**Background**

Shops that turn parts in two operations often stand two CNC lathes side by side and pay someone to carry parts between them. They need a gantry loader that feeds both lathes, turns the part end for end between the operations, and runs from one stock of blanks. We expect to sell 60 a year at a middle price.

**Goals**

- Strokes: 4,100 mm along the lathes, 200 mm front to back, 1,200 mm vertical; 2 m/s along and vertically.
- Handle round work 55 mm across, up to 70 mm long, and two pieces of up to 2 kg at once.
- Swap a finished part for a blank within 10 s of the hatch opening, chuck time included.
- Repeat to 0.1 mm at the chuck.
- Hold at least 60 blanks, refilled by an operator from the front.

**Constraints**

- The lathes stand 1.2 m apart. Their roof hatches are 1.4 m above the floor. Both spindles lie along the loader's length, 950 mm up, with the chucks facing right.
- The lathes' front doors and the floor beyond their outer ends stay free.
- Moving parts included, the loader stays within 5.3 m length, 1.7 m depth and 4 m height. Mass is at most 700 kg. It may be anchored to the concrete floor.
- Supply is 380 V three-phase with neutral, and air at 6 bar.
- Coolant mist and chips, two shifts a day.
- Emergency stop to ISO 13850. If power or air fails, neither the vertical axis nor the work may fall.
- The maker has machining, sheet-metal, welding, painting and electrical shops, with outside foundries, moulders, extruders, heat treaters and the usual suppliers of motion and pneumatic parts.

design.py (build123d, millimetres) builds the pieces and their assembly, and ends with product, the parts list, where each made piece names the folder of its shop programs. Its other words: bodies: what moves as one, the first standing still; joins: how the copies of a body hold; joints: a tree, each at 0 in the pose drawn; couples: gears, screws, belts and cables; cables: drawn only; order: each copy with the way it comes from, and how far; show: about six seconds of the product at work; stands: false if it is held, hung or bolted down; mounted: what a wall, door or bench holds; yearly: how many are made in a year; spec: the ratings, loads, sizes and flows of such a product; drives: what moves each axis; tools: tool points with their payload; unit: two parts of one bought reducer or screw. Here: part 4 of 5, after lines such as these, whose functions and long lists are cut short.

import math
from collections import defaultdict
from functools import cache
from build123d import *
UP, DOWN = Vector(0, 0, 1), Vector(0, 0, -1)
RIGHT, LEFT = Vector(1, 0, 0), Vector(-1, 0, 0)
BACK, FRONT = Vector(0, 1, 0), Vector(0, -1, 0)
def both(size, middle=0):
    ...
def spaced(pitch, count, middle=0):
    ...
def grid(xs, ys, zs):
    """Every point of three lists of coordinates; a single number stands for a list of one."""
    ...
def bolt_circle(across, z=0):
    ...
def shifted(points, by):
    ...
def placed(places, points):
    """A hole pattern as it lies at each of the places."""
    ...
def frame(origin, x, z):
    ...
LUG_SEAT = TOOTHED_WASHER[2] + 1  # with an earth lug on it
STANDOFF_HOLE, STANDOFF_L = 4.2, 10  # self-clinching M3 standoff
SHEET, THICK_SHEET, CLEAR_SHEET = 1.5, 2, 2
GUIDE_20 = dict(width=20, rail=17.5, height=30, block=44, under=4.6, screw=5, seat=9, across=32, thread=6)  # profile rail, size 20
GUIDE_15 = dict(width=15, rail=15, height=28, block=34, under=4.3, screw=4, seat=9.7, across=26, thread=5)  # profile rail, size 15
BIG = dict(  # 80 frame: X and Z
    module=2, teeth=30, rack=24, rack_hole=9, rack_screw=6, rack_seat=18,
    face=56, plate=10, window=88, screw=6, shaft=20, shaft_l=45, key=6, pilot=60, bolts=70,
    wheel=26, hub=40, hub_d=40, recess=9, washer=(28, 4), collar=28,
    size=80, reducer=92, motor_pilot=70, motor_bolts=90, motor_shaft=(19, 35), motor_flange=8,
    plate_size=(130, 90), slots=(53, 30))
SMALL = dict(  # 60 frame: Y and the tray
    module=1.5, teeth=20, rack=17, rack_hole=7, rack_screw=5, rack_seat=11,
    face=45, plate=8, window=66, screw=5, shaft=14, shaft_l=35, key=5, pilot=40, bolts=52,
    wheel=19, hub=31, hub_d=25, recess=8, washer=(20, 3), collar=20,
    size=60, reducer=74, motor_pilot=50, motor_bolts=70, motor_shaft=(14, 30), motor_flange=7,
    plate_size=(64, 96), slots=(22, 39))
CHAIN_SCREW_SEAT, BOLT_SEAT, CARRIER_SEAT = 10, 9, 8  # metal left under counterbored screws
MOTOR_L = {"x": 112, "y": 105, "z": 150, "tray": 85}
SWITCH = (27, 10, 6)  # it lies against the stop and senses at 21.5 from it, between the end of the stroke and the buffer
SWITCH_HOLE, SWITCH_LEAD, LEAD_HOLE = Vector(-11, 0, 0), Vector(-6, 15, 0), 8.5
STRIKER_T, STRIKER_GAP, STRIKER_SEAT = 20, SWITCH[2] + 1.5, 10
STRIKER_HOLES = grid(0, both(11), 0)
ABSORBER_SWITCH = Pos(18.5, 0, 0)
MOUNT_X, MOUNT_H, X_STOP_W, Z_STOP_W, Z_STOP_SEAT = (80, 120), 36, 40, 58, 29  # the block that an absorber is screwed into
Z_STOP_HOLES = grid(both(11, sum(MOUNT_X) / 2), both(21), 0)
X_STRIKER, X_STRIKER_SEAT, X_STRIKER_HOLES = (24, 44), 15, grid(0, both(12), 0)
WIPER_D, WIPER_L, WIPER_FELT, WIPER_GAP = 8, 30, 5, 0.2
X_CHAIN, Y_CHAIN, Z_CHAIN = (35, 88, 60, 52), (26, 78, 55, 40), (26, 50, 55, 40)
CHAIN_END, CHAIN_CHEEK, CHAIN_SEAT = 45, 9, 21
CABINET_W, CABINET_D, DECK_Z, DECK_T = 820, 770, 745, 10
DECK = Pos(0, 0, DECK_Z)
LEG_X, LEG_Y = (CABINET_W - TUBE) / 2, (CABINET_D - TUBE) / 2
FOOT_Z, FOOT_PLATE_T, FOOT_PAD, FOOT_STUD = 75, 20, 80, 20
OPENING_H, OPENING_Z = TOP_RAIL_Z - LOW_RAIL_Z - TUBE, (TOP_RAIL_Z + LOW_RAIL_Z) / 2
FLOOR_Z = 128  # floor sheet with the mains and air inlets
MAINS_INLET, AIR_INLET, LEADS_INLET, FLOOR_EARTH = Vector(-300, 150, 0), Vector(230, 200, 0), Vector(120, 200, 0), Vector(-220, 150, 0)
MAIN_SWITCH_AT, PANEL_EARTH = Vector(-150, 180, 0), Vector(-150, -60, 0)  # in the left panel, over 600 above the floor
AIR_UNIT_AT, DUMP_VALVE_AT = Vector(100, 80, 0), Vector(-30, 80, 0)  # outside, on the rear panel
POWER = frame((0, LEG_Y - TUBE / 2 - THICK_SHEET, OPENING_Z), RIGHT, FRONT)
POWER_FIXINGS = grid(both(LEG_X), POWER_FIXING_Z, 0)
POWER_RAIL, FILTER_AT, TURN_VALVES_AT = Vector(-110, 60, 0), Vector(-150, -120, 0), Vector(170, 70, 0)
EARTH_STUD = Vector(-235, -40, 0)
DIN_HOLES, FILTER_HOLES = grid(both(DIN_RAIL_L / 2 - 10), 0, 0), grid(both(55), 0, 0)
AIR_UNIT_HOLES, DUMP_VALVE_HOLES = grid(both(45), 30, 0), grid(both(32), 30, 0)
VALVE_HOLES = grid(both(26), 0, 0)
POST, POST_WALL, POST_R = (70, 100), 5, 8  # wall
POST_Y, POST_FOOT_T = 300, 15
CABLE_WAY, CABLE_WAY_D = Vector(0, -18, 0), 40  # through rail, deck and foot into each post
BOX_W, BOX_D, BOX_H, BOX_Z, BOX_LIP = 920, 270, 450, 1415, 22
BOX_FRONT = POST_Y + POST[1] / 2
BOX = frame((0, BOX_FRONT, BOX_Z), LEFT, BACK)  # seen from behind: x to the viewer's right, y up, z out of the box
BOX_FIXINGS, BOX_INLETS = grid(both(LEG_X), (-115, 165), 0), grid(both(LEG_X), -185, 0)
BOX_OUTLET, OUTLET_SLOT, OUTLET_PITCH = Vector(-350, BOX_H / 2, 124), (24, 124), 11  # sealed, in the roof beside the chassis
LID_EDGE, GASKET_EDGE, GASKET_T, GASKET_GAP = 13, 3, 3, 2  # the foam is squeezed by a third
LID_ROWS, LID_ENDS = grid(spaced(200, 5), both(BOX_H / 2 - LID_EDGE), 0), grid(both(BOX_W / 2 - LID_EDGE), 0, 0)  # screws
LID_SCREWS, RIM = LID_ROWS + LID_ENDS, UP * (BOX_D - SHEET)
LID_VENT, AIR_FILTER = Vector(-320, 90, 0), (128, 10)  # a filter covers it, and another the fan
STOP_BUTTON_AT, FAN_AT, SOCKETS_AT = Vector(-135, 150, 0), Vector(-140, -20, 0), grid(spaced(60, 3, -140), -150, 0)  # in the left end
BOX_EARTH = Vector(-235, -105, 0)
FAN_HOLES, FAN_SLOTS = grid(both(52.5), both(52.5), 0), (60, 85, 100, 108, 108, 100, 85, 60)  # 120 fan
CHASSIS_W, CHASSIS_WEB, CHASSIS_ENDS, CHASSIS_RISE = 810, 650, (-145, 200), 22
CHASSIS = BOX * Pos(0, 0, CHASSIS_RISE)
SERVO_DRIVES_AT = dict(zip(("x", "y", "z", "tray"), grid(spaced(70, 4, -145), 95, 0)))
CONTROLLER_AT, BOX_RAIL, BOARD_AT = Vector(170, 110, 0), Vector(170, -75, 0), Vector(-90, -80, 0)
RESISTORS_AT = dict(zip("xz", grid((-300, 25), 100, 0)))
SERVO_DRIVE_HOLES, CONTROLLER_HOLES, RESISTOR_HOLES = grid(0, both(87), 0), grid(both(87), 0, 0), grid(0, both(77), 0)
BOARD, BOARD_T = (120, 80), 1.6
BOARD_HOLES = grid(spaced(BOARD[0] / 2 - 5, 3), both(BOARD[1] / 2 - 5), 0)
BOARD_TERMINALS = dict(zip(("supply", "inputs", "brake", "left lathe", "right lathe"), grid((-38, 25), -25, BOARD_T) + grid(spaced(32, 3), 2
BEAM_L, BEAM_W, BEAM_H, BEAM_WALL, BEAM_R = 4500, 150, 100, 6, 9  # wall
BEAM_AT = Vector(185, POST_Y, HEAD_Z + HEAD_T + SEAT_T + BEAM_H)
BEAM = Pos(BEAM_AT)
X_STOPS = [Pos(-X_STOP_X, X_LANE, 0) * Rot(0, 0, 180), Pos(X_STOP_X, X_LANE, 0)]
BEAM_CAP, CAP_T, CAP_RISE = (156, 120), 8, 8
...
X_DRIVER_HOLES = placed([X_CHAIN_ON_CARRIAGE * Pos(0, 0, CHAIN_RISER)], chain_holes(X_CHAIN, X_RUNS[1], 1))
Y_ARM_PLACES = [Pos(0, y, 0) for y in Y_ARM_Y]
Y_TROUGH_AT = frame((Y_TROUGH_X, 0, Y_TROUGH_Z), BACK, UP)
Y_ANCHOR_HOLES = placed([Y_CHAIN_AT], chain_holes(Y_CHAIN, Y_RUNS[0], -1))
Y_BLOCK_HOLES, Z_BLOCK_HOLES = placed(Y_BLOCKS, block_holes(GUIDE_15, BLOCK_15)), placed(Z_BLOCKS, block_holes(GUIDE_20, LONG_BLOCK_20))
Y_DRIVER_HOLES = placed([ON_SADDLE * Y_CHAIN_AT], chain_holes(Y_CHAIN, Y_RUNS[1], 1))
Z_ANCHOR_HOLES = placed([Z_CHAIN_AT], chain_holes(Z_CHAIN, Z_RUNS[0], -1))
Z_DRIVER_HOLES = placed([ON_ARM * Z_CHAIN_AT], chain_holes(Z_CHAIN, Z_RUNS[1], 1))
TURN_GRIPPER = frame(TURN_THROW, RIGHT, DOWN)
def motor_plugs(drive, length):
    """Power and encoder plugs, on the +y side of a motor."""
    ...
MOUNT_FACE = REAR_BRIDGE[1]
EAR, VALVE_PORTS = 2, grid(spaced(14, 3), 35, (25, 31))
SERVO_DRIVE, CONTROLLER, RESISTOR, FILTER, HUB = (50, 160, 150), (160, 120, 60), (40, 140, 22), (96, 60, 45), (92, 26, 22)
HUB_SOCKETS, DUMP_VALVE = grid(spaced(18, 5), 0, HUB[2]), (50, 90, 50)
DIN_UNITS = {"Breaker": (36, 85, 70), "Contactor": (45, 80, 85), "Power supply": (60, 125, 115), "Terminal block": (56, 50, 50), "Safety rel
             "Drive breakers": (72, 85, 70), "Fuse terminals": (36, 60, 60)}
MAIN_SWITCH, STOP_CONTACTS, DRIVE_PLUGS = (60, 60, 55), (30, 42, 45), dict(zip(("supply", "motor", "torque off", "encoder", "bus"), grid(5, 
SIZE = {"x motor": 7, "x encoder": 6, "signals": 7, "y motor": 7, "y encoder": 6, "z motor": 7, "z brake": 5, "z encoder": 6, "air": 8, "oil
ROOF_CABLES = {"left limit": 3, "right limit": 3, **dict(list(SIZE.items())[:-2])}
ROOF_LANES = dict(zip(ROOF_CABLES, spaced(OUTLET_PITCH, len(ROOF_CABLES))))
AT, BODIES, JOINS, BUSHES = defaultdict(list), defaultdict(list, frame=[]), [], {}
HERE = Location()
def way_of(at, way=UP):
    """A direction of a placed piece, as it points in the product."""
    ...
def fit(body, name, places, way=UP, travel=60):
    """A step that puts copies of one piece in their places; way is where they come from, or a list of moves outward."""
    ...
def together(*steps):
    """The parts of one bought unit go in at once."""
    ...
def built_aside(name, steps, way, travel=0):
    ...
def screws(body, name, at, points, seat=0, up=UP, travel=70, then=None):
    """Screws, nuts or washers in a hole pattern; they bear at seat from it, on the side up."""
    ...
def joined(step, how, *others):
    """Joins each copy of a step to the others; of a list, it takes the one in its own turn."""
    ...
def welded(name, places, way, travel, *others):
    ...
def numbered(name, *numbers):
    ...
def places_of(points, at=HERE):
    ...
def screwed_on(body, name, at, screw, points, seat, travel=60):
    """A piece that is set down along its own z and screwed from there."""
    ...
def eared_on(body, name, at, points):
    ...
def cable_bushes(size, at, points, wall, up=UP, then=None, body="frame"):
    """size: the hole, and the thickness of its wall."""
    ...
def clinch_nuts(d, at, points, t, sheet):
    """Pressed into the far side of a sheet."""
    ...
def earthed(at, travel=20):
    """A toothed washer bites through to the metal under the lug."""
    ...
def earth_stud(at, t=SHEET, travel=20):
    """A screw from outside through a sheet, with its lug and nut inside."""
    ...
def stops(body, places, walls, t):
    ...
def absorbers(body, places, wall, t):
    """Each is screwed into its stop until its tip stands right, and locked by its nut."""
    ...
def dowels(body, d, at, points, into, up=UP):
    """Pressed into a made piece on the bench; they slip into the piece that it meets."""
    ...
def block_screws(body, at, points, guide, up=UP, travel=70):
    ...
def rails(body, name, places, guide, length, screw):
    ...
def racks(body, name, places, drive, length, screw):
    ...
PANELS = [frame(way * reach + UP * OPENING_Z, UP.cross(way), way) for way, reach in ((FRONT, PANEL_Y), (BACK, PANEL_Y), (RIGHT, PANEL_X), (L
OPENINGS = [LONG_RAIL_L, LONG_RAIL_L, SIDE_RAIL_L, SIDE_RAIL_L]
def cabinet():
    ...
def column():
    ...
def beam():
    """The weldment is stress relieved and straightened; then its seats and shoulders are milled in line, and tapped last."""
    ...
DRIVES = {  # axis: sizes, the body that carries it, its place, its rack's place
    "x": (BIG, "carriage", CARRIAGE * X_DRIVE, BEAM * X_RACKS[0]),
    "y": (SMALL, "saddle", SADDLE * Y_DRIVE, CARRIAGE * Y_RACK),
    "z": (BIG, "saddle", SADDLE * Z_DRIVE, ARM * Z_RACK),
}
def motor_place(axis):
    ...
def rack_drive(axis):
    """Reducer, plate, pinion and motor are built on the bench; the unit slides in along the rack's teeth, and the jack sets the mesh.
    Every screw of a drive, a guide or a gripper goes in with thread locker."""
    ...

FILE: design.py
# ---------------------------------------------------------------- carriage, saddle and arm
def carriage():
    plate = [
        fit("carriage", "Carriage", CARRIAGE),
        *[step for at in X_STRIKERS for step in screwed_on("carriage", "X striker", CARRIAGE * at, "Cap screw M8x30", X_STRIKER_HOLES, X_STRIKER_SEAT)],
        joined(fit("carriage", "Dowel 10x24", places_of(shifted(CROSS_DOWELS, DOWN * PLATE_T), CARRIAGE), UP, 30), "press", "Carriage-1"),
    ]
    channel = [fit("carriage", "Y trough", CARRIAGE * Y_TROUGH_AT), joined(fit("carriage", "Y trough arm", [CARRIAGE * at for at in Y_ARM_PLACES], DOWN, 80), "weld", "Y trough-1")]
    cross_beam = [
        fit("carriage", "Cross beam", CARRIAGE),
        *rails("carriage", "Y rail", [CARRIAGE * at for at in Y_RAILS], GUIDE_15, Y_RAIL_L, "Cap screw M4x16"),
        *racks("carriage", "Y rack", [CARRIAGE * Y_RACK], SMALL, Y_RACK_L, "Cap screw M5x20"),
        *stops("carriage", [CARRIAGE * at for at in Y_STOPS], numbered("Cross beam", 1, 1), CROSS_SIDE),
        fit("saddle", "Y block", [SADDLE * at for at in Y_BLOCKS], FRONT, 500),
        *screwed_on("carriage", "Nose cap", CARRIAGE * NOSE, "Sunk screw M5x20", NOSE_HOLES, CAP_T),
        *built_aside("y trough", channel, RIGHT, 60),
        screws("carriage", "Cap screw M6x16", CARRIAGE, placed(Y_ARM_PLACES, Y_ARM_HOLES), TROUGH_ARM_T, RIGHT, 200),
        together(fit("carriage", "Y chain fixed run", CARRIAGE * Y_CHAIN_AT, UP, 160), fit("saddle", "Y chain moving run", CARRIAGE * Y_CHAIN_AT)),
        screws("carriage", "Cap screw M4x12", CARRIAGE, Y_ANCHOR_HOLES, THICK_SHEET, DOWN),
    ]
    return [
        fit("carriage", "Chain riser", BEAM * Pos(X_CHAIN_AT + Vector(CHAIN_END / 2 - X_RUNS[1], 0, X_CHAIN[2] + X_CHAIN[0] / 2))),
        *built_aside("carriage", plate, UP, 60),
        block_screws("carriage", CARRIAGE, X_BLOCK_HOLES, GUIDE_20),
        screws("carriage", "Cap screw M4x40", CARRIAGE, X_DRIVER_HOLES, CHAIN_SCREW_SEAT),
        fit("carriage", "Rack wiper", CARRIAGE * X_WIPER),
        *built_aside("cross beam", cross_beam, UP, 40),
        screws("carriage", "Cap screw M8x20", CARRIAGE, CROSS_BOLTS, CROSS_WALL, UP, 160),
        *rack_drive("x"),
        *eared_on("carriage", "Oil pump", CARRIAGE * Pos(PUMP_AT), PUMP_HOLES),
        *eared_on("carriage", "Sensor hub", CARRIAGE * Pos(CARRIAGE_HUB_AT), HUB_HOLES),
    ]


def saddle():
    """The Z blocks are pushed against their four pins, with a setting rail in them, and screwed tight."""
    bench = [
        fit("saddle", "Saddle", SADDLE),
        joined(screws("saddle", "Dowel 10x24", SADDLE, Z_BLOCK_PINS, 1 - PLATE_T, LEFT, 30), "press", "Saddle-1"),
        fit("saddle", "Rack wiper", SADDLE * Z_WIPER, RIGHT),
        fit("saddle", "Z block", [SADDLE * at for at in Z_BLOCKS], LEFT),
        block_screws("saddle", SADDLE, Z_BLOCK_HOLES, GUIDE_20, RIGHT),
        *screwed_on("saddle", "Y striker", SADDLE * Y_STRIKER, "Cap screw M6x25", STRIKER_HOLES, STRIKER_SEAT),
        fit("saddle", "Stop holder", SADDLE, LEFT),
        screws("saddle", "Cap screw M6x20", SADDLE, HOLDER_BOLTS, BOLT_SEAT, RIGHT),
        fit("saddle", "Shelf", SADDLE, RIGHT),
        screws("saddle", "Cap screw M6x20", SADDLE, SHELF_BOLTS, BOLT_SEAT, LEFT),
        *[step for at in Z_STOPS for step in screwed_on("saddle", "Z stop", SADDLE * at, "Cap screw M6x40", Z_STOP_HOLES, Z_STOP_SEAT)],
        *absorbers("saddle", [SADDLE * at for at in Z_STOPS], "Stop holder-1", HOLDER_T),
    ]
    return [
        *built_aside("saddle", bench, LEFT, 400),
        block_screws("saddle", SADDLE, Y_BLOCK_HOLES, GUIDE_15, LEFT, 150),
        screws("saddle", "Cap screw M4x20", SADDLE, Y_DRIVER_HOLES, CHAIN_SCREW_SEAT),
        *rack_drive("y"),
        *eared_on("saddle", "Valve block", SADDLE * Pos(VALVES_AT), VALVE_HOLES),
        *eared_on("saddle", "Sensor hub", SADDLE * Pos(SADDLE_HUB_AT), HUB_HOLES),
    ]


def arm():
    """The arm stands on a prop until its drive is in; to change that drive later, it is run down onto its shock absorber."""
    lug = lambda at: screwed_on("arm", "Z lug", ARM * at, "Cap screw M6x20", LUG_HOLES, Z_LUG_SEAT)
    bench = [
        fit("arm", "Arm", ARM),
        dowels("arm", 4, ARM, ARM_PINS, "Arm-1", DOWN),
        *rails("arm", "Z rail", [ARM * Z_RAIL], GUIDE_20, ARM_L, "Cap screw M5x20"),
        *racks("arm", "Z rack", [ARM * Z_RACK], BIG, Z_RACK_L, "Cap screw M6x30"),
        *lug(Z_LUGS[0]),
    ]
    return [
        *built_aside("arm", bench, UP, ARM_L),
        *lug(Z_LUGS[1]),
        *rack_drive("z"),
        together(fit("saddle", "Z chain fixed run", SADDLE * Z_CHAIN_AT, LEFT, 200), fit("arm", "Z chain moving run", SADDLE * Z_CHAIN_AT)),
        screws("arm", "Cap screw M4x30", ARM, Z_DRIVER_HOLES, CHAIN_SEAT, LEFT),
        fit("saddle", "Chain anchor", SADDLE, LEFT, 150),
        screws("saddle", "Cap screw M5x12", SADDLE, HOLDER_CHAIN_HOLES, Z_ANCHOR_T, BACK),
        screws("saddle", "Cap screw M4x12", SADDLE, Z_ANCHOR_HOLES, Z_ANCHOR_T, LEFT),
    ]


# ---------------------------------------------------------------- wrist and turnover
HEAD = ARM * WRIST * Pos(0, 0, SWIVEL["height"])
TURN_TABLE, TURN_ARM = TURN * Pos(0, 0, SWIVEL["height"]) * Rot(0, 0, 90), Pos(TURN_ARM_AT)
GRIPPERS = {"blank": ("wrist", HEAD * GRIPPER_FACES[0]), "part": ("wrist", HEAD * GRIPPER_FACES[1]), "turnover": ("turnover", TURN_ARM * TURN_GRIPPER)}
JAWS = {f"{name} jaw {k + 1}": (body, at * Rot(0, 0, 180 * k)) for name, (body, at) in GRIPPERS.items() for k in range(2)}
PUSHERS = {f"{name} pusher": (body, at * Pos(0, 0, GRIPPER[2])) for name, (body, at) in GRIPPERS.items()}


def swivel(body, at, turning, table):
    return [
        together(fit(body, "Swivel", at, way_of(at)), fit(turning, "Swivel table", table * Pos(0, 0, -SWIVEL["height"]))),
        screws(body, f"Cap screw M{SWIVEL['screw']}x{SWIVEL['length']}", at, SWIVEL["holes"], SWIVEL["seat"]),
    ]


def gripper(name):
    (body, at), (_, pusher) = GRIPPERS[name], PUSHERS[f"{name} pusher"]
    jaws = {jaw: place for jaw, (_, place) in JAWS.items() if jaw.startswith(name)}
    steps = [
        together(fit(body, "Gripper", at, way_of(at)), *[fit(jaw, "Jaw", place) for jaw, place in jaws.items()]),
        screws(body, "Cap screw M4x50", at, GRIPPER_HOLES, GRIPPER_SEAT),
    ]
    for jaw, place in jaws.items():
        top = place * Pos(0, 0, JAW_TOP)
        finger = fit(jaw, "Finger", top)
        steps += built_aside(f"finger of {jaw}", [finger, dowels(jaw, 3, top, JAW_PINS, finger["put"][0], DOWN)], way_of(top), 60)
        steps.append(screws(jaw, "Cap screw M4x16", top, JAW_HOLES, FINGER_FOOT))
    return [*steps, together(fit(body, "Pusher barrel", pusher, way_of(pusher)), fit(f"{name} pusher", "Pusher", pusher))]


def wrist():
    adapter = [fit("arm", "Wrist adapter", ARM), dowels("arm", SWIVEL["pin"], ARM * WRIST, SWIVEL_PINS, "Wrist adapter-1")]
    hand = [
        fit("wrist", "Wrist head", HEAD),
        dowels("wrist", 5, HEAD, TABLE_PIN, "Wrist head-1", DOWN),
        *[dowels("wrist", 5, GRIPPERS[name][1], GRIPPER_PINS, "Wrist head-1") for name in ("blank", "part")],
        *gripper("blank"),
        *gripper("part"),
    ]
    return [
        *built_aside("adapter", adapter, DOWN, 60),
        screws("arm", "Cap screw M6x25", ARM, ARM_END_HOLES, ADAPTER_T, DOWN),
        *swivel("arm", ARM * WRIST, "wrist", HEAD),
        *built_aside("hand", hand, [way_of(HEAD) * 5.5, LEFT * 300]),
        screws("wrist", "Cap screw M6x30", HEAD, TABLE_HOLES, HEAD_SEAT),
    ]


def turnover():
    station = [
        fit("frame", "Turn plate", TURN),
        dowels("frame", SWIVEL["pin"], TURN, SWIVEL_PINS, "Turn plate-1"),
        fit("frame", "Ledge", LEDGE, DOWN),
        screws("frame", "Cap screw M5x20", LEDGE, LEDGE_SCREWS, LEDGE_T, DOWN),
        cable_bushes((LEAD_HOLE, LEDGE_T), LEDGE, [LEDGE_LEAD], "Ledge-1"),
        *screwed_on("frame", "Part seat", LEDGE * Pos(PART_SEAT_AT), "Cap screw M5x20", PART_SEAT_SCREWS, PART_SEAT_GRIP),
        *eared_on("frame", "Part sensor", LEDGE * Pos(PART_SENSOR_AT), PART_SENSOR_HOLES),
    ]
    neck = [fit("turnover", "Turn neck", TURN_TABLE), dowels("turnover", 5, TURN_TABLE, TABLE_PIN, "Turn neck-1", DOWN)]
    hand = [
        fit("turnover", "Turn arm", TURN_ARM),
        dowels("turnover", 5, TURN_ARM, TURN_ARM_PINS, "Turn arm-1", DOWN),
        dowels("turnover", 5, GRIPPERS["turnover"][1], GRIPPER_PINS, "Turn arm-1"),
        *gripper("turnover"),
    ]
    return [
        *built_aside("station", station, FRONT, 200),
        screws("frame", "Cap screw M5x20", TURN, TURN_BOLTS),
        *swivel("frame", TURN, "turnover", TURN_TABLE),
        *built_aside("turn neck", neck, FRONT, 60),
        screws("turnover", "Cap screw M6x30", TURN_TABLE, TABLE_HOLES, HEAD_SEAT),
        *built_aside("turn hand", hand, [UP * 10, FRONT * 150]),
        screws("turnover", "Cap screw M6x25", TURN_ARM, TURN_ARM_BOLTS, TURN_ARM_T),
    ]


# ---------------------------------------------------------------- tray slide
SPINDLE = DECK * Pos(0, 0, SCREW_Z)
TRAY_MOTOR = SPINDLE * frame((0, MOUNT_FACE, 0), UP, BACK)

def tray_slide():
    tubes, nut = numbered("Slide tube", 1, 2), SPINDLE * Pos(0, NUT_Y, 0)
    middle = RISER + SLIDE_TUBE[1] / 2
    weldment = [
        fit("frame", "Slide tube", [DECK * frame((x, sum(SLIDE_ENDS) / 2, middle), BACK, UP) for x in both(SLIDE_X)]),
        welded("Slide pad", [DECK * at for at in TRAY_RAILS], UP, 30, tubes),
        welded("Slide end", DECK * Pos(0, SLIDE_ENDS[0] - SLIDE_TUBE[0] / 2, middle), FRONT, 30, *tubes),
        welded("Riser", places_of(grid(0, RISER_Y, 0), DECK), DOWN, 30, *tubes),
        welded("Front bridge", DECK * Pos(0, sum(FRONT_BRIDGE) / 2, RISER), DOWN, 80, *tubes),
        welded("Rear bridge", DECK * Pos(0, sum(REAR_BRIDGE) / 2, RISER), DOWN, 80, *tubes),
    ]
    spindle = [
        together(fit("tray screw", "Ball screw", SPINDLE), fit("tray", "Ball nut", nut)),
        fit("tray", "Nut bracket", nut, BACK, 800),
        screws("tray", "Cap screw M5x20", nut * Rot(90, 0, 0), bolt_circle(NUT_BOLTS), 10),
        fit("frame", "End bearing", SPINDLE, FRONT),
        fit("frame", "Motor mount", SPINDLE, BACK, 80),
        screws("tray screw", "Bearing nut", SPINDLE, [BACK * SCREW_ENDS[1]], 25.05, BACK, 80),
        joined(fit("tray screw", "Coupling", SPINDLE * frame((0, MOUNT_FACE - 50, 0), UP, BACK), BACK), "clamp", "Ball screw-1", "Tray rotor-1"),
        together(fit("frame", "Tray motor", TRAY_MOTOR, BACK), fit("tray screw", "Tray rotor", TRAY_MOTOR)),
        screws("frame", "Cap screw M5x16", TRAY_MOTOR, bolt_circle(SMALL["motor_bolts"]), SMALL["motor_flange"], UP, 120),
    ]
    carrier = [
        fit("tray", "Carrier", DECK * Pos(0, 0, CARRIER_Z)),
        *screwed_on("tray", "Tray striker", DECK * TRAY_STRIKER, "Cap screw M6x60", STRIKER_HOLES, TRAY_STRIKER_SEAT),
        screws("tray", "Tray pin", DECK, TRAY_PINS, CARRIER_Z + CARRIER_T, UP, 30),
    ]
    return [
        *built_aside("slide frame", weldment, UP, 60),
        screws("frame", "Cap screw M8x16", DECK, placed([Pos(0, y) for y in RISER_Y], RISER_BOLTS), RISER_T, UP, 160),
        *rails("frame", "Tray rail", [DECK * at for at in TRAY_RAILS], GUIDE_15, TRAY_RAIL_L, "Cap screw M4x20"),
        fit("tray", "Tray block", [DECK * at for at in TRAY_BLOCKS], FRONT, 600),
        *stops("frame", [DECK * at for at in TRAY_STOPS], ["Front bridge-1", "Rear bridge-1"], BRIDGE_T),
        fit("frame", "Bearing packer", DECK * Pos(0, END_BEARING_HOLES[0].Y, RISER)),
        *built_aside("spindle", spindle, UP, 120),
        screws("frame", "Cap screw M6x25", DECK, END_BEARING_HOLES, PACKER_T + 10, UP, 100),
        screws("frame", "Cap screw M6x20", DECK, MOTOR_MOUNT_HOLES, 10, UP, 100),
        *built_aside("carrier", carrier, UP, 100),
        block_screws("tray", DECK, TRAY_BLOCK_HOLES, GUIDE_15),
        screws("tray", "Cap screw M6x20", DECK, NUT_BRACKET_HOLES, CARRIER_SEAT),
        joined(fit("tray", "Nest tray", DECK * Pos(0, TRAY_Y, CARRIER_Z + CARRIER_T), UP, 30), "rests", "Carrier-1"),
    ]


# ---------------------------------------------------------------- electrics
BOX_ENDS = [frame((side * BOX_W / 2, BOX_FRONT, BOX_Z), FRONT, RIGHT * side) for side in (-1, 1)]
POWER_UNITS = {"Breaker": [-106], "Contactor": [-63, -16], "Power supply": [38], "Terminal block": [98]}  # along their rail
BOX_UNITS = {"Safety relay": [-95], "Fuse terminals": [-45], "Terminal block": [10], "Drive breakers": [82]}
OUTLET = BOX * frame(BOX_OUTLET, UP, BACK)
BOARD_PLACE = CHASSIS * Pos(BOARD_AT + UP * (STANDOFF_L - THICK_SHEET))
INLETS = {"Cable gland": MAINS_INLET, "Lead gland": LEADS_INLET, "Air inlet": AIR_INLET}
FENCE_STOP = DECK * frame(FENCE_BUTTON + Vector(-CABINET_W / 2, FENCE_Y + GUARD_T, 0), FRONT, LEFT)


def din_rail(at, units):
    steps = screwed_on("frame", "DIN rail", at, "Cap screw M4x8", DIN_HOLES, 1)
    return steps + [joined(fit("frame", name, at * Pos(x, 0, 0), way_of(at), 150), "snap", steps[0]["put"][0]) for name, xs in units.items() for x in xs]


def panel_switch(at, handle, contacts, t=SHEET):
    return [fit("frame", handle, at, way_of(at), 30), fit("frame", contacts, at * Pos(0, 0, -t), -way_of(at), 30)]


def power_section():
    plate = [
        fit("frame", "Power plate", POWER),
        clinch_nuts(4, POWER, POWER_SCREWS + [EARTH_STUD], THICK_SHEET, "Power plate-1"),
        *din_rail(POWER * Pos(POWER_RAIL), POWER_UNITS),
        *eared_on("frame", "Mains filter", POWER * Pos(FILTER_AT), FILTER_HOLES),
        *eared_on("frame", "Valve block", POWER * Pos(TURN_VALVES_AT), VALVE_HOLES),
        *earthed(POWER * Pos(EARTH_STUD)),
        screws("frame", "Cap screw M4x8", POWER, [EARTH_STUD], LUG_SEAT),
    ]
    return [
        *built_aside("power plate", plate, [FRONT * 150, LEFT * 850]),
        screws("frame", "Button screw M6x16", POWER, POWER_FIXINGS, 0, UP, 150, LEFT * 850),
        *[fit("frame", name, Pos(p + UP * FLOOR_Z) * Rot(180, 0, 0), DOWN) for name, p in INLETS.items()],
        screws("frame", "Thin nut M20", HERE, list(INLETS.values()), FLOOR_Z + THICK_SHEET),
    ]


def box_end(name, at, lid_screw):
    """It gets its nut for the lid, and is spot welded into the shell."""
    steps = [welded(name, at, UP, 40, "Box shell-1"), clinch_nuts(5, BOX * Pos(RIM), [lid_screw], SHEET, f"{name}-1")]
    return built_aside(name.lower(), steps, way_of(at), 40)


def control_box():
    end, lid = BOX_ENDS[0], BOX * Pos(RIM + UP * GASKET_GAP)
    box = [
        fit("frame", "Box shell", BOX),
        clinch_nuts(5, BOX * Pos(RIM), LID_ROWS, SHEET, "Box shell-1"),
        *box_end("Switch end", end, LID_ENDS[1]),
        *box_end("Box end", BOX_ENDS[1], LID_ENDS[0]),
        *earth_stud(end * Pos(BOX_EARTH)),
        joined(fit("frame", "Roof entry", OUTLET, UP, 20), "snap", "Box shell-1"),
        *panel_switch(end * Pos(STOP_BUTTON_AT), "Stop button", "Stop contacts"),
        fit("frame", "Socket", places_of(SOCKETS_AT, end), LEFT),
        screws("frame", "Socket nut", end, SOCKETS_AT, SHEET, DOWN, 30),
        fit("frame", "Fan", end * Pos(FAN_AT + DOWN * SHEET), RIGHT),
        *screwed_on("frame", "Air filter", end * Pos(FAN_AT), "Cap screw M4x20", FAN_HOLES, AIR_FILTER[1]),
    ]
    chassis = [
        fit("frame", "Chassis", CHASSIS),
        clinch_nuts(4, CHASSIS, CHASSIS_SCREWS, THICK_SHEET, "Chassis-1"),
        joined(fit("frame", "Standoff M3x10", places_of(shifted(BOARD_HOLES, DOWN * STANDOFF_L), BOARD_PLACE), FRONT, 30), "press", "Chassis-1"),
        *screwed_on("frame", "Relay board", BOARD_PLACE, "Pan screw M3x6", BOARD_HOLES, BOARD_T),
        *[step for at in SERVO_DRIVES_AT.values() for step in eared_on("frame", "Servo drive", CHASSIS * Pos(at), SERVO_DRIVE_HOLES)],
        *eared_on("frame", "Controller", CHASSIS * Pos(CONTROLLER_AT), CONTROLLER_HOLES),
        *[step for at in RESISTORS_AT.values() for step in eared_on("frame", "Braking resistor", CHASSIS * Pos(at), RESISTOR_HOLES)],
        *din_rail(CHASSIS * Pos(BOX_RAIL), BOX_UNITS),
    ]
    cover = [
        fit("frame", "Box lid", lid),
        clinch_nuts(4, lid * Pos(LID_VENT), FAN_HOLES, 0, "Box lid-1"),
        *screwed_on("frame", "Air filter", lid * Pos(LID_VENT + UP * SHEET), "Cap screw M4x16", FAN_HOLES, AIR_FILTER[1]),
        joined(fit("frame", "Lid gasket", lid, FRONT), "glue", "Box lid-1"),
    ]
    return [
        *built_aside("control box", box + built_aside("chassis", chassis, BACK, 300), BACK, 300),
        screws("frame", "Cap screw M6x20", BOX, BOX_FIXINGS, SHEET + THICK_SHEET, UP, 300),
        cable_bushes((CABLE_WAY_D, SHEET + POST_WALL), BOX, shifted(BOX_INLETS, UP * SHEET), ["Right post-1", "Left post-1"], UP, BACK * 280 + UP * 40),
        *built_aside("lid", cover, BACK, 60),
        screws("frame", "Button screw M5x10", lid, LID_SCREWS, SHEET),
    ]


# ---------------------------------------------------------------- guards, covers and panels
def bracket(x):
    at, half = BEAM * Pos(x, 0, 0), BRACKET_TUBE / 2
    plate, drop, arm, post = (f"Bracket {name}-{len(AT['Bracket plate']) + 1}" for name in ("plate", "drop", "arm", "post"))
    rear = BEAM_W / 2 + BRACKET_PLATE[2]
    weldment = [
        fit("frame", "Bracket plate", at * Pos(0, BEAM_W / 2, BRACKET_PLATE_Z)),
        welded("Bracket drop", at * Pos(0, rear + half, BRACKET_Z), BACK, 30, plate),
        welded("Bracket arm", at * frame((0, rear, BRACKET_Z + half), RIGHT, FRONT), FRONT, 30, drop),
        welded("Bracket post", at * Pos(0, GUARD_Y + half, BRACKET_Z), FRONT, 30, arm),
        welded("Bracket web", at * Pos(0, GUARD_Y + BRACKET_TUBE, BRACKET_Z + BRACKET_TUBE), RIGHT, 80, arm, post),
        welded("Bracket cap", at * Pos(0, GUARD_Y + half, -GUARD_H), UP, 30, post),
    ]
    return [*built_aside(f"bracket at {x}", weldment, DOWN, 400), screws("frame", "Cap screw M6x16", at, BRACKET_HOLES, BRACKET_PLATE[2], BACK, 25)]


def glazed(sheet, name, at, points, way):
    """Panes are glued over a sheet's windows from outside, so that a push presses them on."""
    return joined(fit("frame", name, [at * frame(p, UP.cross(way), way) for p in points], way), "glue", sheet)


def guards():
    front, steps = BEAM * Pos(0, GUARD_Y, -GUARD_H / 2), [step for x in BRACKET_X for step in bracket(x)]
    for side, hanger in zip((-1, 1), HANGER_PLACES):
        end = [
            fit("frame", "End guard", front * Pos(side * GUARD_L / 2, 0, 0) * Rot(0, 90 - 90 * side, 0)),
            glazed(f"End guard-{len(AT['End guard'])}", "End pane", front, [Vector(side * GUARD_L / 2, GUARD_D / 2, 0)], RIGHT * side),
            fit("frame", "Hanger", BEAM * hanger, FRONT),
            screws("frame", "Button screw M6x12", BEAM * hanger, HANGER_LOW_HOLES, HANGER[2] + GUARD_T, BACK),
        ]
        steps += built_aside("left guard" if side < 0 else "right guard", end, [BACK * 10, RIGHT * side * 300])
        steps.append(screws("frame", "Button screw M6x20", BEAM * hanger, HANGER_TOP_HOLES, HANGER[2] + GUARD_T, BACK, 25))
    steps += [fit("frame", "Side guard", places_of(grid(SIDE_GUARD_X, 0, 0), front), FRONT), fit("frame", "Mid guard", front, FRONT)]
    steps += [glazed(f"Side guard-{k}", "Guard pane", front, grid(spaced(SIDE_GROUP_PITCH, 4, x), 0, 0), FRONT) for k, x in enumerate(SIDE_GUARD_X, 1)]
    steps.append(glazed("Mid guard-1", "Guard pane", front, grid(spaced(MID_GROUP_PITCH, 3), 0, 0), FRONT))
    for side in (-1, 1):
        seams = placed([Pos(side * x, 0, 0) for x in (MID_GUARD_L / 2, GUARD_L / 2 - GUARD_T)], GUARD_BOLTS)
        steps += [screws("frame", "Button screw M6x12", front, seams, GUARD_T, RIGHT * side, 20), screws("frame", "Lock nut M6", front, seams, GUARD_T, LEFT * side, 20)]
    feet = placed([Pos(x, BRACKET_TUBE / 2, -GUARD_H / 2) for x in BRACKET_X], BRACKET_CAP_HOLES)
    return steps + [screws("frame", "Button screw M6x16", front, feet, GUARD_T), screws("frame", "Lock nut M6", front, feet, BRACKET_CAP[2], DOWN)]


def fence():
    steps = []
    for side, name in ((-1, "Left fence"), (1, "Right fence")):
        at = DECK * Pos(side * CABINET_W / 2, FENCE_Y + GUARD_T, 0)
        nuts = screws("frame", "Clinch nut M5", at, grid(-side * FENCE_INSET, 0, FENCE_BOLT_Z), GUARD_T, BACK, 10)
        steps += built_aside(name.lower(), [fit("frame", name, at), joined(nuts, "press", f"{name}-1")], RIGHT * side, 60)
        steps.append(glazed(f"{name}-1", "High side pane", at, [Vector(0, FENCE_D / 2, sum(FENCE_ROWS) / 2)], RIGHT * side))
        steps.append(glazed(f"{name}-1", "Low side pane", at, [Vector(0, FENCE_D / 2 - 1.5 * WINDOW_PITCH, sum(FENCE_LOW_ROWS) / 4)], RIGHT * side))
        steps.append(screws("frame", "Button screw M5x10", at, grid(-side * FENCE_INSET, FENCE_FOOT_Y, 0), GUARD_T, UP, 30))
    return steps + [
        screws("frame", "Button screw M5x10", HERE, FENCE_POST_HOLES, GUARD_T, FRONT, 30),
        *panel_switch(FENCE_STOP, "Stop button", "Stop contacts", GUARD_T),
        fit("frame", "Fence front", DECK * Pos(0, FENCE_Y, 0), FRONT, 700),
        glazed("Fence front-1", "Fence pane", DECK, [Vector(0, FENCE_Y, sum(FENCE_ROWS) / 2)], FRONT),
        screws("frame", "Button screw M5x10", DECK, grid(both(FENCE_SCREW_X), FENCE_Y, FENCE_BOLT_Z), 0, FRONT),
    ]


def covers():
    arm_cover = [fit("saddle", "Arm cover", SADDLE), joined(fit("saddle", "Arm cover back", SADDLE, BACK), "weld", "Arm cover-1")]
    steps = [fit("carriage", "Carriage hood", CARRIAGE, UP, 300), *built_aside("arm cover", arm_cover, LEFT, 300), fit("saddle", "Motor cover", SADDLE, UP, 300)]
    for body, at, points, t, way in (
        ("carriage", CARRIAGE, HOOD_SIDE_SCREWS, CLEAR_SHEET, RIGHT), ("carriage", CARRIAGE, HOOD_REAR_SCREWS, CLEAR_SHEET, BACK),
        ("saddle", SADDLE, ARM_COVER_FRONT_SCREWS, SHEET, FRONT), ("saddle", SADDLE, ARM_COVER_REAR_SCREWS, SHEET, LEFT),
        ("saddle", SADDLE, MOTOR_COVER_TOP_SCREWS, CLEAR_SHEET, UP), ("saddle", SADDLE, MOTOR_COVER_REAR_SCREWS, CLEAR_SHEET, BACK),
        ("saddle", SADDLE, MOTOR_COVER_FRONT_SCREWS, CLEAR_SHEET, FRONT),
    ):
        steps.append(screws(body, "Button screw M4x10", at, points, t, way, 20))
    return steps


def panels():
    switched = [
        fit("frame", "Switch panel", PANELS[3]),
        *panel_switch(PANELS[3] * Pos(MAIN_SWITCH_AT), "Switch handle", "Main switch"),
        *earth_stud(PANELS[3] * Pos(PANEL_EARTH)),
    ]
    rear = [
        fit("frame", "Rear panel", PANELS[1]),
        clinch_nuts(4, PANELS[1], REAR_PANEL_SCREWS, SHEET, "Rear panel-1"),
        *eared_on("frame", "Air unit", PANELS[1] * Pos(AIR_UNIT_AT), AIR_UNIT_HOLES),
        *eared_on("frame", "Dump valve", PANELS[1] * Pos(DUMP_VALVE_AT), DUMP_VALVE_HOLES),
    ]
    return [
        fit("frame", "Long panel", PANELS[0], FRONT),
        fit("frame", "Side panel", PANELS[2], RIGHT),
        *built_aside("rear panel", rear, BACK, 60),
        *built_aside("switch panel", switched, LEFT, 120),
        *[screws("frame", "Button screw M5x8", at, panel_screws(opening)) for at, opening in zip(PANELS, OPENINGS)],
    ]


ORDER = [
    *built_aside("cabinet", cabinet(), UP, 100), *column(), *beam(), *carriage(), *saddle(), *arm(), *tray_slide(), *wrist(),
    *turnover(), *power_section(), *control_box(), *covers(), *guards(), *fence(), *panels(),
]


# ================================================================ cables and tubes outside their chains
BEND = 3.2  # radius of a corner, in diameters


def on(body, at, *points):
    """Corners of a cable's way on one body; a fourth number is that corner's own radius."""
    return [(body, (at * Pos(*tuple(p)[:3])).position, tuple(p)[3:]) for p in points]


def cable(d, *legs, finish="black rubber"):
    corners = [corner for leg in legs for corner in leg]
    ways = [(b[1] - a[1]).normalized() for a, b in zip(corners, corners[1:])]
    through = [(*corners[0][:2], ways[0])]
    for (body, p, radius), before, after in zip(corners[1:], ways, ways[1:]):
        reach = max((*radius, BEND * d)) * math.tan(math.radians(before.get_angle(after)) / 2)
        through += [(body, p - before * reach, before), (body, p + after * reach, after)] if reach > 0.1 else [(body, p, after)]
    through.append((*corners[-1][:2], ways[-1]))
    return {"d": d, "finish": finish, "through": [[body, [round(c, 2) for c in p], [round(c, 4) for c in way]] for body, p, way in through]}


def tube(d, *legs):
    return cable(d, *legs, finish="#4f86c6 plastic")


def over(p, z):
    return Vector(p.X, p.Y, z)


def leaving(body, at, p, z):
    """Straight out of a plug, up to the level z."""
    return on(body, at, p, over(p, z))


def entering(body, at, p, z):
    return leaving(body, at, p, z)[::-1]


def arch(d, at, start, end, z, body="frame"):
    return cable(d, leaving(body, at, start, z), entering(body, at, end, z))


def side_by_side(sizes, gap):
    """The middles of cables that lie in one layer."""
    edge, lanes = -(sum(sizes.values()) + gap * (len(sizes) - 1)) / 2, {}
    for name, d in sizes.items():
        lanes[name], edge = edge + d / 2, edge + d + gap
    return lanes


def through_chain(bodies, at, chain, runs, lane):
    radius = chain[2]
    return on(bodies[0], at, (-runs[0], lane, -radius), (radius, lane, -radius, radius - 0.1)) + on(bodies[1], at, (radius, lane, radius, radius - 0.1), (-runs[1], lane, radius))


# In the chains the cables lie 1 apart, and bend on 6.8 diameters or more.
X_LANES, Y_LANES = side_by_side(dict(list(SIZE.items())[:-1]), 1), side_by_side(dict(list(SIZE.items())[2:]), 1)
OIL_LANE = X_LANES["air"] + 8  # on the carriage, behind the others
OUTLET_AT, LOOP_X, LOOP_Z, UNDER_ROOF = OUTLET.position, 130, 1745, 197
CHAIN_LOW = (BEAM * Pos(X_CHAIN_AT)).position.Z - X_CHAIN[2]
CARRIAGE_FLOOR = Y_CHAIN_AT.position.Z - Y_CHAIN[2]
CHAIN_HIGH = Y_CHAIN_AT.position.Z + Y_CHAIN[2]


def drive_plug(axis, plug, aside=0):
    return SERVO_DRIVES_AT[axis] + DRIVE_PLUGS[plug] + Vector(aside, 0, 8)


def controller_pin(k):
    """Twelve places on the lower strip, twelve on the upper."""
    return CONTROLLER_AT + Vector(spaced(11, 12)[k % 12], -45 if k < 12 else 45, CONTROLLER[2] + 10)


def din_pin(rail, units, name, x, side, copy=0):
    _, height, depth = DIN_UNITS[name]
    return rail + Vector(units[name][copy] + x, side * (height / 2 - 3), 0.75 * depth)


def box_pin(name, x, side):
    return din_pin(BOX_RAIL, BOX_UNITS, name, x, side)


def power_pin(name, x, side, copy=0):
    return din_pin(POWER_RAIL, POWER_UNITS, name, x, side, copy)


def board_pin(name, aside=0):
    return BOARD_AT + BOARD_TERMINALS[name] + Vector(aside, 0, STANDOFF_L - THICK_SHEET)


def to_roof(plug, z, name):
    """From a plug in the control box, over the drives and out through its own seal in the roof."""
    depth = BOX_OUTLET.Z - CHASSIS_RISE + ROOF_LANES[name]
    corners = [(plug.X, UNDER_ROOF, z), (plug.X, UNDER_ROOF, depth), (BOX_OUTLET.X, UNDER_ROOF, depth), (BOX_OUTLET.X, BOX_OUTLET.Y + 25, depth)]
    return leaving("frame", CHASSIS, plug, z) + on("frame", CHASSIS, *corners)


def along_x(name, rise, x=OUTLET_AT.X):
    """A loop into the X chain, and out of it up through the carriage."""
    y, slot = POST_Y + X_CHAIN_AT.Y + X_LANES[name], Vector(CARRIAGE_SLOT_X, X_CHAIN_AT.Y + X_LANES[name], -PLATE_T - CHAIN_RISER - X_CHAIN[0] / 2)
    return [
        *on("frame", HERE, (x, y, LOOP_Z), (LOOP_X, y, LOOP_Z, 45), (LOOP_X, y, CHAIN_LOW, 45)),
        *through_chain(("frame", "carriage"), BEAM * Pos(X_CHAIN_AT), X_CHAIN, X_RUNS, X_LANES[name]),
        *on("carriage", CARRIAGE, slot, over(slot, rise)),
    ]


def along_y(name, rear):
    """Out of the hood into the Y chain, and on under the shelf; then the corners go on from there."""
    x = Y_TROUGH_X + Y_LANES[name]
    return [
        *on("carriage", CARRIAGE, (x, X_CHAIN_AT.Y + X_LANES.get(name, OIL_LANE), CARRIAGE_FLOOR)),
        *through_chain(("carriage", "saddle"), CARRIAGE * Y_CHAIN_AT, Y_CHAIN, Y_RUNS, Y_LANES[name]),
        *on("saddle", SADDLE, (saddle_lane(name), rear, CHAIN_HIGH)),
    ]


def saddle_lane(name):
    return Y_TROUGH_X + Y_LANES[name] + ON_SADDLE.position.X


def servo_cables():
    cables = []
    for k, (plug, level) in enumerate((("motor", 215), ("encoder", 195))):
        ends = {axis: motor_plugs(DRIVES[axis][0], MOTOR_L[axis])[k] for axis in DRIVES}
        x_end, y_end, z_end = (placed([datum.inverse() * motor_place(axis)], [ends[axis]])[0] for axis, datum in zip("xyz", (CARRIAGE, SADDLE, SADDLE)))
        start = lambda name: to_roof(drive_plug(name[0], plug), level, name)
        x, y, z = (f"{axis} {plug}" for axis in "xyz")
        lane = saddle_lane(y)
        cables += [
            cable(SIZE[x], start(x), along_x(x, x_end.Z), on("carriage", CARRIAGE, x_end + BACK * 25, x_end + BACK * 8)),
            cable(SIZE[y], start(y), along_x(y, CARRIAGE_FLOOR), along_y(y, 80), on("saddle", SADDLE, (lane, 80, 210), (lane, y_end.Y, 210), (lane, y_end.Y, y_end.Z), y_end + RIGHT * 8)),
            cable(SIZE[z], start(z), along_x(z, CARRIAGE_FLOOR), along_y(z, z_end.Y), on("saddle", SADDLE, (saddle_lane(z), z_end.Y, 175), over(z_end, 230), z_end + DOWN * 14)),
        ]
        if plug == "motor":
            pin = z_end + LEFT * 7
            cables.append(cable(SIZE["z brake"], to_roof(board_pin("brake"), 228, "z brake"), along_x("z brake", CARRIAGE_FLOOR), along_y("z brake", pin.Y + 8),
                                on("saddle", SADDLE, (saddle_lane("z brake"), pin.Y + 8, 175), over(pin, 235), pin + DOWN * 14)))
    return cables


def from_switch(body, at, depth):
    """A limit switch's lead goes in through the grommet beside it, along its far side."""
    way, height = SWITCH_LEAD + BACK * 1.7, SWITCH[2] - 1.5
    return on(body, at, (way.X, SWITCH[1] / 2, height), over(way, height), over(way, -depth))


def carriage_lines():
    hub, pump = shifted(HUB_SOCKETS, CARRIAGE_HUB_AT), PUMP_AT + UP * 30
    cables = [
        cable(SIZE["signals"], to_roof(controller_pin(5), 160, "signals"), along_x("signals", 75), entering("carriage", CARRIAGE, hub[2], 75)),
        cable(SIZE["signals"], leaving("carriage", CARRIAGE, hub[4], 55), on("carriage", CARRIAGE, (70, X_CHAIN_AT.Y + X_LANES["signals"], CARRIAGE_FLOOR)), along_y("signals", 70),
              on("saddle", SADDLE, (saddle_lane("signals"), 70, 220)), entering("saddle", SADDLE, SADDLE_HUB_AT + HUB_SOCKETS[4], 220)),
        arch(4, CARRIAGE, hub[3], pump + LEFT * 32, 60, "carriage"),
    ]
    for at, socket, depth in zip(Y_STOPS, hub, (22, 28)):
        lead = from_switch("carriage", CARRIAGE * at, depth)
        inside = lead[-1][1] - CARRIAGE_AT
        cables.append(cable(3, lead, on("carriage", CARRIAGE, (inside.X, CROSS_ENDS[1] + 5, inside.Z)), entering("carriage", CARRIAGE, socket, inside.Z)))
    x_wiper, z_wiper = (placed([at], [UP * WIPER_L])[0] for at in (X_WIPER, Z_WIPER))
    lane, oil = saddle_lane("oil"), lambda *legs: cable(SIZE["oil"], *legs, finish="#d9d2b0 plastic")
    cables += [
        oil(leaving("carriage", CARRIAGE, pump + Vector(-32, 15, 0), 100), on("carriage", CARRIAGE, (x_wiper.X, 120, 100)), entering("carriage", CARRIAGE, x_wiper, 100)),
        oil(leaving("carriage", CARRIAGE, pump + Vector(32, 15, 0), 55), on("carriage", CARRIAGE, (96, PUMP_AT.Y - 15, 55), (96, X_CHAIN_AT.Y + OIL_LANE, CARRIAGE_FLOOR)), along_y("oil", 128),
            on("saddle", SADDLE, (lane, 128, z_wiper.Z), z_wiper + RIGHT * 50, z_wiper)),
    ]
    for k, (name, at) in enumerate(zip(ROOF_CABLES, X_STOPS)):
        out, lead = BEAM_LEADS + RIGHT * (4 * k - 2), from_switch("frame", BEAM * at * ABSORBER_SWITCH, -BEAM_LEADS.Z)
        cables.append(cable(3, lead, on("frame", BEAM, (out.X, lead[-1][1].Y - POST_Y, out.Z), out + BACK * (30 + 4 * k)),
                            on("frame", HERE, *[(x, OUTLET_AT.Y - 68 + 4 * k, 1730) for x in (BEAM_AT.X + out.X, OUTLET_AT.X)]), to_roof(controller_pin(13 + k), 125, name)[::-1]))
    return cables


def feed_through():
    """Two tubes and the lead of a gripper's switches leave the rim of a swivel's table: how far aside, how far out, and how far behind its face."""
    return [(x, math.sqrt(SWIVEL["table"] ** 2 / 4 - x**2), 5) for x in spaced(6, 3)]


def wrist_lines():
    lines = []
    for side, name in ((1, "blank"), (-1, "part")):
        for x, out, behind in feed_through():
            port = (HEAD.inverse() * GRIPPERS[name][1] * Pos(0, 0, 12 + x)).position
            legs = on("wrist", HEAD, (x, side * out, -behind), (x, side * 48, -behind), (port.X, side * 48, port.Z), (port.X, side * HEAD_W / 2, port.Z))
            lines.append(tube(4, legs) if x else cable(3, legs))
    return lines


def turnover_lines():
    """Up beside the neck, and under the arm to the gripper's rear face."""
    lines, port = [], TURN_THROW + Vector(0, HEAD_W / 2, -12)
    for x, out, behind in feed_through():
        y, rise = TURN_NECK[1] / 2 + behind, 48 - x
        legs = on("turnover", TURN_ARM, (out, y, x - TURN_RISE), (rise, y, x - TURN_RISE), (rise, y, port.Z), port + Vector(-x, 25, 0), port + LEFT * x)
        lines.append(tube(4, legs) if x else cable(3, legs))
    lead = PART_SENSOR_AT + Vector(0, PART_SENSOR[1] / 2, 14)
    inside = (LEDGE * Pos(POST_LEAD + BACK * 60)).position
    level = BOX_Z + BOX_INLETS[0].Y + 8
    return [*lines, cable(
        3, on("frame", LEDGE, lead, over(LEDGE_LEAD, lead.Z), over(LEDGE_LEAD, POST_LEAD.Z), POST_LEAD + FRONT * 25), on("frame", HERE, inside, over(inside, level)),
        on("frame", CHASSIS, (-inside.X, level - BOX_Z, 233)), entering("frame", CHASSIS, controller_pin(12), 233))]

def saddle_lines():
    hub, cables = shifted(HUB_SOCKETS, SADDLE_HUB_AT), []
    anchor = Z_CHAIN_AT.position.X - Z_CHAIN[2]
    starts = [on("saddle", SADDLE, VALVES_AT + p, (VALVES_AT.X + p.X, TUBE_WAY.Y + p.X / 3, VALVES_AT.Z + p.Z)) for p in VALVE_PORTS]
    starts.append(leaving("saddle", SADDLE, hub[2], 215) + on("saddle", SADDLE, (hub[2].X, TUBE_WAY.Y, 215), (40, TUBE_WAY.Y, TUBE_WAY.Z + 7.5)))
    ways = [p + BACK * y for p in ADAPTER_WAYS for y in both(2.2)]
    for k, (start, lane, way) in enumerate(zip(starts, spaced(4.2, 7), sorted(ways, key=lambda p: p.Y))):
        _, y, z = start[-1][1] - SADDLE_AT
        x, low, inside = -175 + TUBE_WAY.Z - z, 60 + 4.5 * k, ARM_SLOT_Z - 2
        legs = [
            start, on("saddle", SADDLE, (x, y, z), (x, y, low), (anchor, -lane, low)),
            through_chain(("saddle", "arm"), SADDLE * Z_CHAIN_AT, Z_CHAIN, Z_RUNS, lane),
            on("arm", ARM, (-ARM_W / 2 - Z_CHAIN[0] / 2, -lane, inside), (-5, -lane, inside), (-5, -lane, 200), over(way, 60), over(way, WRIST_AT.Z + WRIST_AT.X - way.X + 2)),
        ]
        cables.append(tube(4, *legs) if k < len(VALVE_PORTS) else cable(4, *legs))
    for k, at in enumerate(Z_STOPS):
        y, z = TUBE_WAY.Y + 4 * k - 2, TUBE_WAY.Z - 7.5
        cables.append(cable(3, from_switch("saddle", SADDLE * at * ABSORBER_SWITCH, y - HOLDER_Y), on("saddle", SADDLE, (-60, y, z + 10 - 20 * k), (-30, y, z), (20, y, z), (hub[k].X, 70, z), (hub[k].X, 70, 205)), entering("saddle", SADDLE, hub[k], 205)))
    cables.append(arch(4, SADDLE, hub[3], VALVES_AT + Vector(-14, 20, 50), 228, "saddle"))
    return cables + wrist_lines()


def up_post(side, turn, low, top, out=BACK):
    """Up a post in a ring of cables, turn degrees round its way; at the top it heads out."""
    u, v = 12.5 * math.cos(math.radians(turn)), 12.5 * math.sin(math.radians(turn))
    foot = Vector(side * LEG_X + u, POST_Y + CABLE_WAY.Y + v, low)
    return on("frame", HERE, foot, over(foot, top - v * out.Y))


def into_box(side, turn, low, plug, z):
    riser = up_post(side, turn, low, BOX_Z + BOX_INLETS[0].Y)
    x, _, level = riser[-1][1]
    return riser + on("frame", CHASSIS, (-x, level - BOX_Z, z)) + entering("frame", CHASSIS, plug, z)


def earth_wire(*legs):
    return cable(4, *legs, finish="#7fae2e plastic")


def from_lug(at, rise):
    return on("frame", at, (0, 18, 3), (0, 35, 3), (0, 35, rise))


FLOOR_LUG, PLATE_LUG, BOX_LUG, PANEL_LUG = AT["Earth lug"]


def cabinet_lines():
    switch = PANELS[3] * Pos(MAIN_SWITCH_AT + DOWN * (SHEET + MAIN_SWITCH[2]))
    incoming, outgoing = placed([switch], grid(0, both(15), 0))
    line, load = shifted(grid(both(30), 0, FILTER[2]), FILTER_AT)
    terminal = lambda x, side: power_pin("Terminal block", x, side)
    cables = [
        cable(12, on("frame", HERE, over(MAINS_INLET, FOOT_Z), over(MAINS_INLET, incoming.Z), incoming)),
        cable(10, on("frame", HERE, outgoing, (power_pin("Breaker", 0, 1).X, outgoing.Y, outgoing.Z)), on("frame", POWER, power_pin("Breaker", 0, 1))),
        arch(10, POWER, power_pin("Breaker", 0, -1), line, 100),
        arch(10, POWER, load, power_pin("Contactor", 0, -1), 110),
        arch(10, POWER, power_pin("Contactor", -10, 1), power_pin("Contactor", 0, -1, 1), 150),
        arch(4, POWER, power_pin("Contactor", 17, 1), power_pin("Contactor", 17, 1, 1), 100),
        arch(7, POWER, load + RIGHT * 12, power_pin("Power supply", 0, -1), 125),
        cable(10, leaving("frame", POWER, power_pin("Contactor", -10, 1, 1), 190), into_box(-1, 180, 600, box_pin("Terminal block", 20, -1), 110)),
        cable(7, leaving("frame", POWER, power_pin("Power supply", 0, 1), 210), into_box(-1, 270, 615, box_pin("Terminal block", 4, -1), 90)),
        cable(6, leaving("frame", POWER, power_pin("Contactor", 9, 1), 230), into_box(-1, 0, 630, box_pin("Safety relay", 0, -1), 130)),
        earth_wire(on("frame", HERE, over(MAINS_INLET + RIGHT * 6, 230), over(MAINS_INLET + RIGHT * 60, 260)), entering("frame", POWER, terminal(-8, -1), 180)),
        earth_wire(from_lug(FLOOR_LUG, 60), entering("frame", POWER, terminal(7, -1), 195)),
        earth_wire(from_lug(PLATE_LUG, 140), entering("frame", POWER, terminal(-15, -1), 140)),
        earth_wire(from_lug(PANEL_LUG, 60), entering("frame", POWER, terminal(0, -1), 160)),
        earth_wire(leaving("frame", POWER, terminal(-15, 1), 245), into_box(-1, 90, 640, box_pin("Terminal block", -10, -1), 70)),
        earth_wire(from_lug(BOX_LUG, 60), entering("frame", CHASSIS, box_pin("Terminal block", -16, -1), 190)),
        cable(4, leaving("frame", POWER, terminal(23, 1), 260), into_box(-1, 45, 650, box_pin("Safety relay", 10, -1), 200)),
        cable(5, on("frame", HERE, FENCE_LEAD + FRONT * (FENCE_D - FENCE_BUTTON.Y - STOP_CONTACTS[0] / 2), FENCE_LEAD + BACK * 20),
              into_box(-1, 315, FENCE_LEAD.Z + 60, box_pin("Safety relay", 18, -1), 215)),
        arch(4, POWER, terminal(15, 1), TURN_VALVES_AT + UP * 50, 80),
        cable(6, leaving("frame", POWER, terminal(0, 1), 120), into_box(1, 250, 600, controller_pin(0), 232)),
    ]
    rear, low = PANELS[1], FOOT_Z - OPENING_Z
    for k, plug in enumerate((AIR_UNIT_AT + UP * 65, DUMP_VALVE_AT + UP * DUMP_VALVE[2])):
        gland, level = LEADS_INLET + RIGHT * (5 * k - 2.5), 90 - 15 * k
        cables.append(cable(4, leaving("frame", rear, plug, level), on("frame", rear, (plug.X, low, level)), on("frame", HERE, over(gland, FOOT_Z), over(gland, 260)),
                            entering("frame", POWER, terminal(15 + 8 * k, -1), 113)))
    inlet, outlet = shifted(grid(both(DUMP_VALVE[0] / 2)[::-1], 0, 25), DUMP_VALVE_AT)
    valves, onward = (TURN_VALVES_AT + Vector(x, -15, 20) for x in both(21))
    lane, feed, air_y = saddle_lane("air"), VALVES_AT + Vector(21, -15, 18), POST_Y + X_CHAIN_AT.Y + X_LANES["air"]
    cables += [
        tube(8, on("frame", rear, AIR_UNIT_AT + Vector(-38, 0, 25), inlet)),
        tube(8, on("frame", rear, outlet, (-AIR_INLET.X, outlet.Y, outlet.Z), (-AIR_INLET.X, low, outlet.Z)), on("frame", HERE, over(AIR_INLET, FOOT_Z), over(AIR_INLET, 200)),
             on("frame", POWER, valves + Vector(-50, -120, 20), valves + LEFT * 50, valves)),
        tube(8, on("frame", POWER, onward, onward + RIGHT * 50), up_post(1, 0, OPENING_Z + onward.Y, AIR_OUTLET.Z)[:1],
             on("frame", HERE, (LEG_X + 12.5, POST_Y + CABLE_WAY.Y, 1530), (LEG_X, POST_Y, 1600), (LEG_X, POST_Y, AIR_OUTLET.Z), (LEG_X, air_y, AIR_OUTLET.Z)),
             along_x("air", CARRIAGE_FLOOR, LEG_X), along_y("air", 80), on("saddle", SADDLE, (lane, 80, 185), (lane, feed.Y, feed.Z), feed)),
    ]
    for k, p in enumerate(VALVE_PORTS[:4]):
        port, way = TURN_VALVES_AT + p, (TURN * Pos(TURN_WAYS[0] + Vector(5 * (k % 2) - 2.5, 5 * (k // 2) - 2.5, 0))).position
        riser = up_post(1, 45 + 22 * k, 590 + 6 * k, 1300)
        cables.append(tube(4, on("frame", POWER, port, port + BACK * (riser[0][1].Z - OPENING_Z - port.Y)), riser, on("frame", HERE, way + Vector(0, 45, -40), way + BACK * 45, way)))
    way = (TURN * Pos(TURN_WAYS[1])).position
    cables.append(cable(4, on("frame", HERE, way, way + BACK * 75, (way.X, way.Y + 75, BOX_Z + BOX_INLETS[0].Y)), on("frame", CHASSIS, (-way.X, BOX_INLETS[0].Y, 225)), entering("frame", CHASSIS, controller_pin(1), 225)))
    return cables + turnover_lines()


def tray_lines():
    cables, under = [], lambda p, z: on("frame", DECK, over(p, 32), over(p, z - DECK_Z))
    for k, (plug, (way, d)) in enumerate(zip(("motor", "encoder"), DECK_WAYS)):
        end, hole = placed([DECK.inverse() * TRAY_MOTOR], motor_plugs(SMALL, MOTOR_L["tray"]))[k], DECK_LEADS + way
        cables.append(cable(d, on("frame", DECK, end + RIGHT * 8, (hole.X, end.Y, end.Z), (hole.X, end.Y, 32)), under(hole, 610 + 15 * k), into_box(1, 205 - 40 * k, 610 + 15 * k, drive_plug("tray", plug), 205 + 15 * k)))
    for k, at in enumerate(TRAY_STOPS):
        hole, low = DECK_LEADS + DECK_WAYS[2 + k][0], 630 + 5 * k
        lead = from_switch("frame", DECK * at, RISER - 32)
        past_risers = on("frame", DECK, (SLIDE_X - 35, -400, 32), (SLIDE_X - 35, -360, RISER + 3), (SLIDE_X - 35, 110, RISER + 3), (SLIDE_X - 35, 150, 32)) if k == 0 else []
        cables.append(cable(3, lead, past_risers, under(hole, low), into_box(1, 290 + 20 * k, low, controller_pin(2 + k), 238)))
    return cables


def box_lines():
    end, terminal = CHASSIS.inverse() * BOX_ENDS[0], lambda x: box_pin("Terminal block", x, 1)
    fuse = lambda k: box_pin("Fuse terminals", spaced(8, 4)[k], 1)
    from_end = lambda p, depth, z: on("frame", BOX_ENDS[0], p + DOWN * depth, p + DOWN * (depth + 60)) + on("frame", CHASSIS, over((end * Pos(p + DOWN * (depth + 110))).position, z))
    axes = list(SERVO_DRIVES_AT)
    return [
        arch(8, CHASSIS, terminal(20), box_pin("Drive breakers", 0, -1), 100),
        *[arch(6, CHASSIS, box_pin("Drive breakers", 27 - 18 * k, 1), drive_plug(axis, "supply"), 204 - 7 * k) for k, axis in enumerate(axes)],
        arch(5, CHASSIS, box_pin("Safety relay", -16, 1), drive_plug("tray", "torque off", 4), 178),
        *[arch(5, CHASSIS, drive_plug(a, "torque off", 4), drive_plug(b, "torque off", -4), 178) for a, b in zip(axes, axes[1:])],
        *[arch(4, CHASSIS, drive_plug(a, "bus", 4), drive_plug(b, "bus", -4), 175) for a, b in zip(axes, axes[1:])],
        arch(4, CHASSIS, drive_plug("tray", "bus", 4), controller_pin(15), 175),
        *[arch(4, CHASSIS, at + Vector(0, -60, RESISTOR[2]), drive_plug(axis, "supply", side), 174) for (axis, at), side in zip(RESISTORS_AT.items(), both(6))],
        arch(6, CHASSIS, terminal(-8), box_pin("Fuse terminals", 0, -1), 85),
        arch(4, CHASSIS, fuse(3), controller_pin(10), 95),
        arch(4, CHASSIS, fuse(2), controller_pin(9), 85),
        arch(4, CHASSIS, fuse(0), box_pin("Safety relay", 16, 1), 135),
        arch(4, CHASSIS, box_pin("Safety relay", -7, -1), board_pin("supply"), 110),
        arch(4, CHASSIS, box_pin("Safety relay", -7, 1), controller_pin(6), 120),
        arch(5, CHASSIS, controller_pin(4), board_pin("inputs"), 160),
        cable(5, from_end(STOP_BUTTON_AT, SHEET + STOP_CONTACTS[2], 150), entering("frame", CHASSIS, box_pin("Safety relay", 0, 1), 150)),
        cable(3, from_end(FAN_AT + Vector(45, 45, 0), SHEET + 25, 75), entering("frame", CHASSIS, fuse(1), 75)),
        *[cable(6, from_end(at, 16, z), entering("frame", CHASSIS, pin, z)) for at, pin, z in zip(SOCKETS_AT, (board_pin("left lathe"), board_pin("right lathe"), controller_pin(11)), (150, 140, 105))],
        *[cable(4, from_end(at + BACK * 6, 16, z), entering("frame", CHASSIS, controller_pin(7 + k), z)) for k, (at, z) in enumerate(zip(SOCKETS_AT, (170, 160)))],
        *[cable(3, from_end(at + FRONT * 6, 16, z), entering("frame", CHASSIS, box_pin("Safety relay", -12 - 4 * k, -1), z)) for k, (at, z) in enumerate(zip(SOCKETS_AT, (180, 145, 115)))],
    ]


if __name__ == "__main__":
    assembly = Compound(children=[
        *[at * make_front_leg() for at in AT["Front leg"]],  # Front leg
        *[at * make_rear_leg() for at in AT["Rear leg"]],  # Rear leg
        *[at * make_long_rail() for at in AT["Long rail"]],  # Long rail
        *[at * make_low_side_rail() for at in AT["Low side rail"]],  # Low side rail
        *[at * make_top_side_rail() for at in AT["Top side rail"]],  # Top side rail
        AT["Floor"][0] * make_floor(),  # Floor-1
        *[at * make_anchor_pad() for at in AT["Anchor pad"]],  # Anchor pad
        *[at * make_foot_plate() for at in AT["Foot plate"]],  # Foot plate
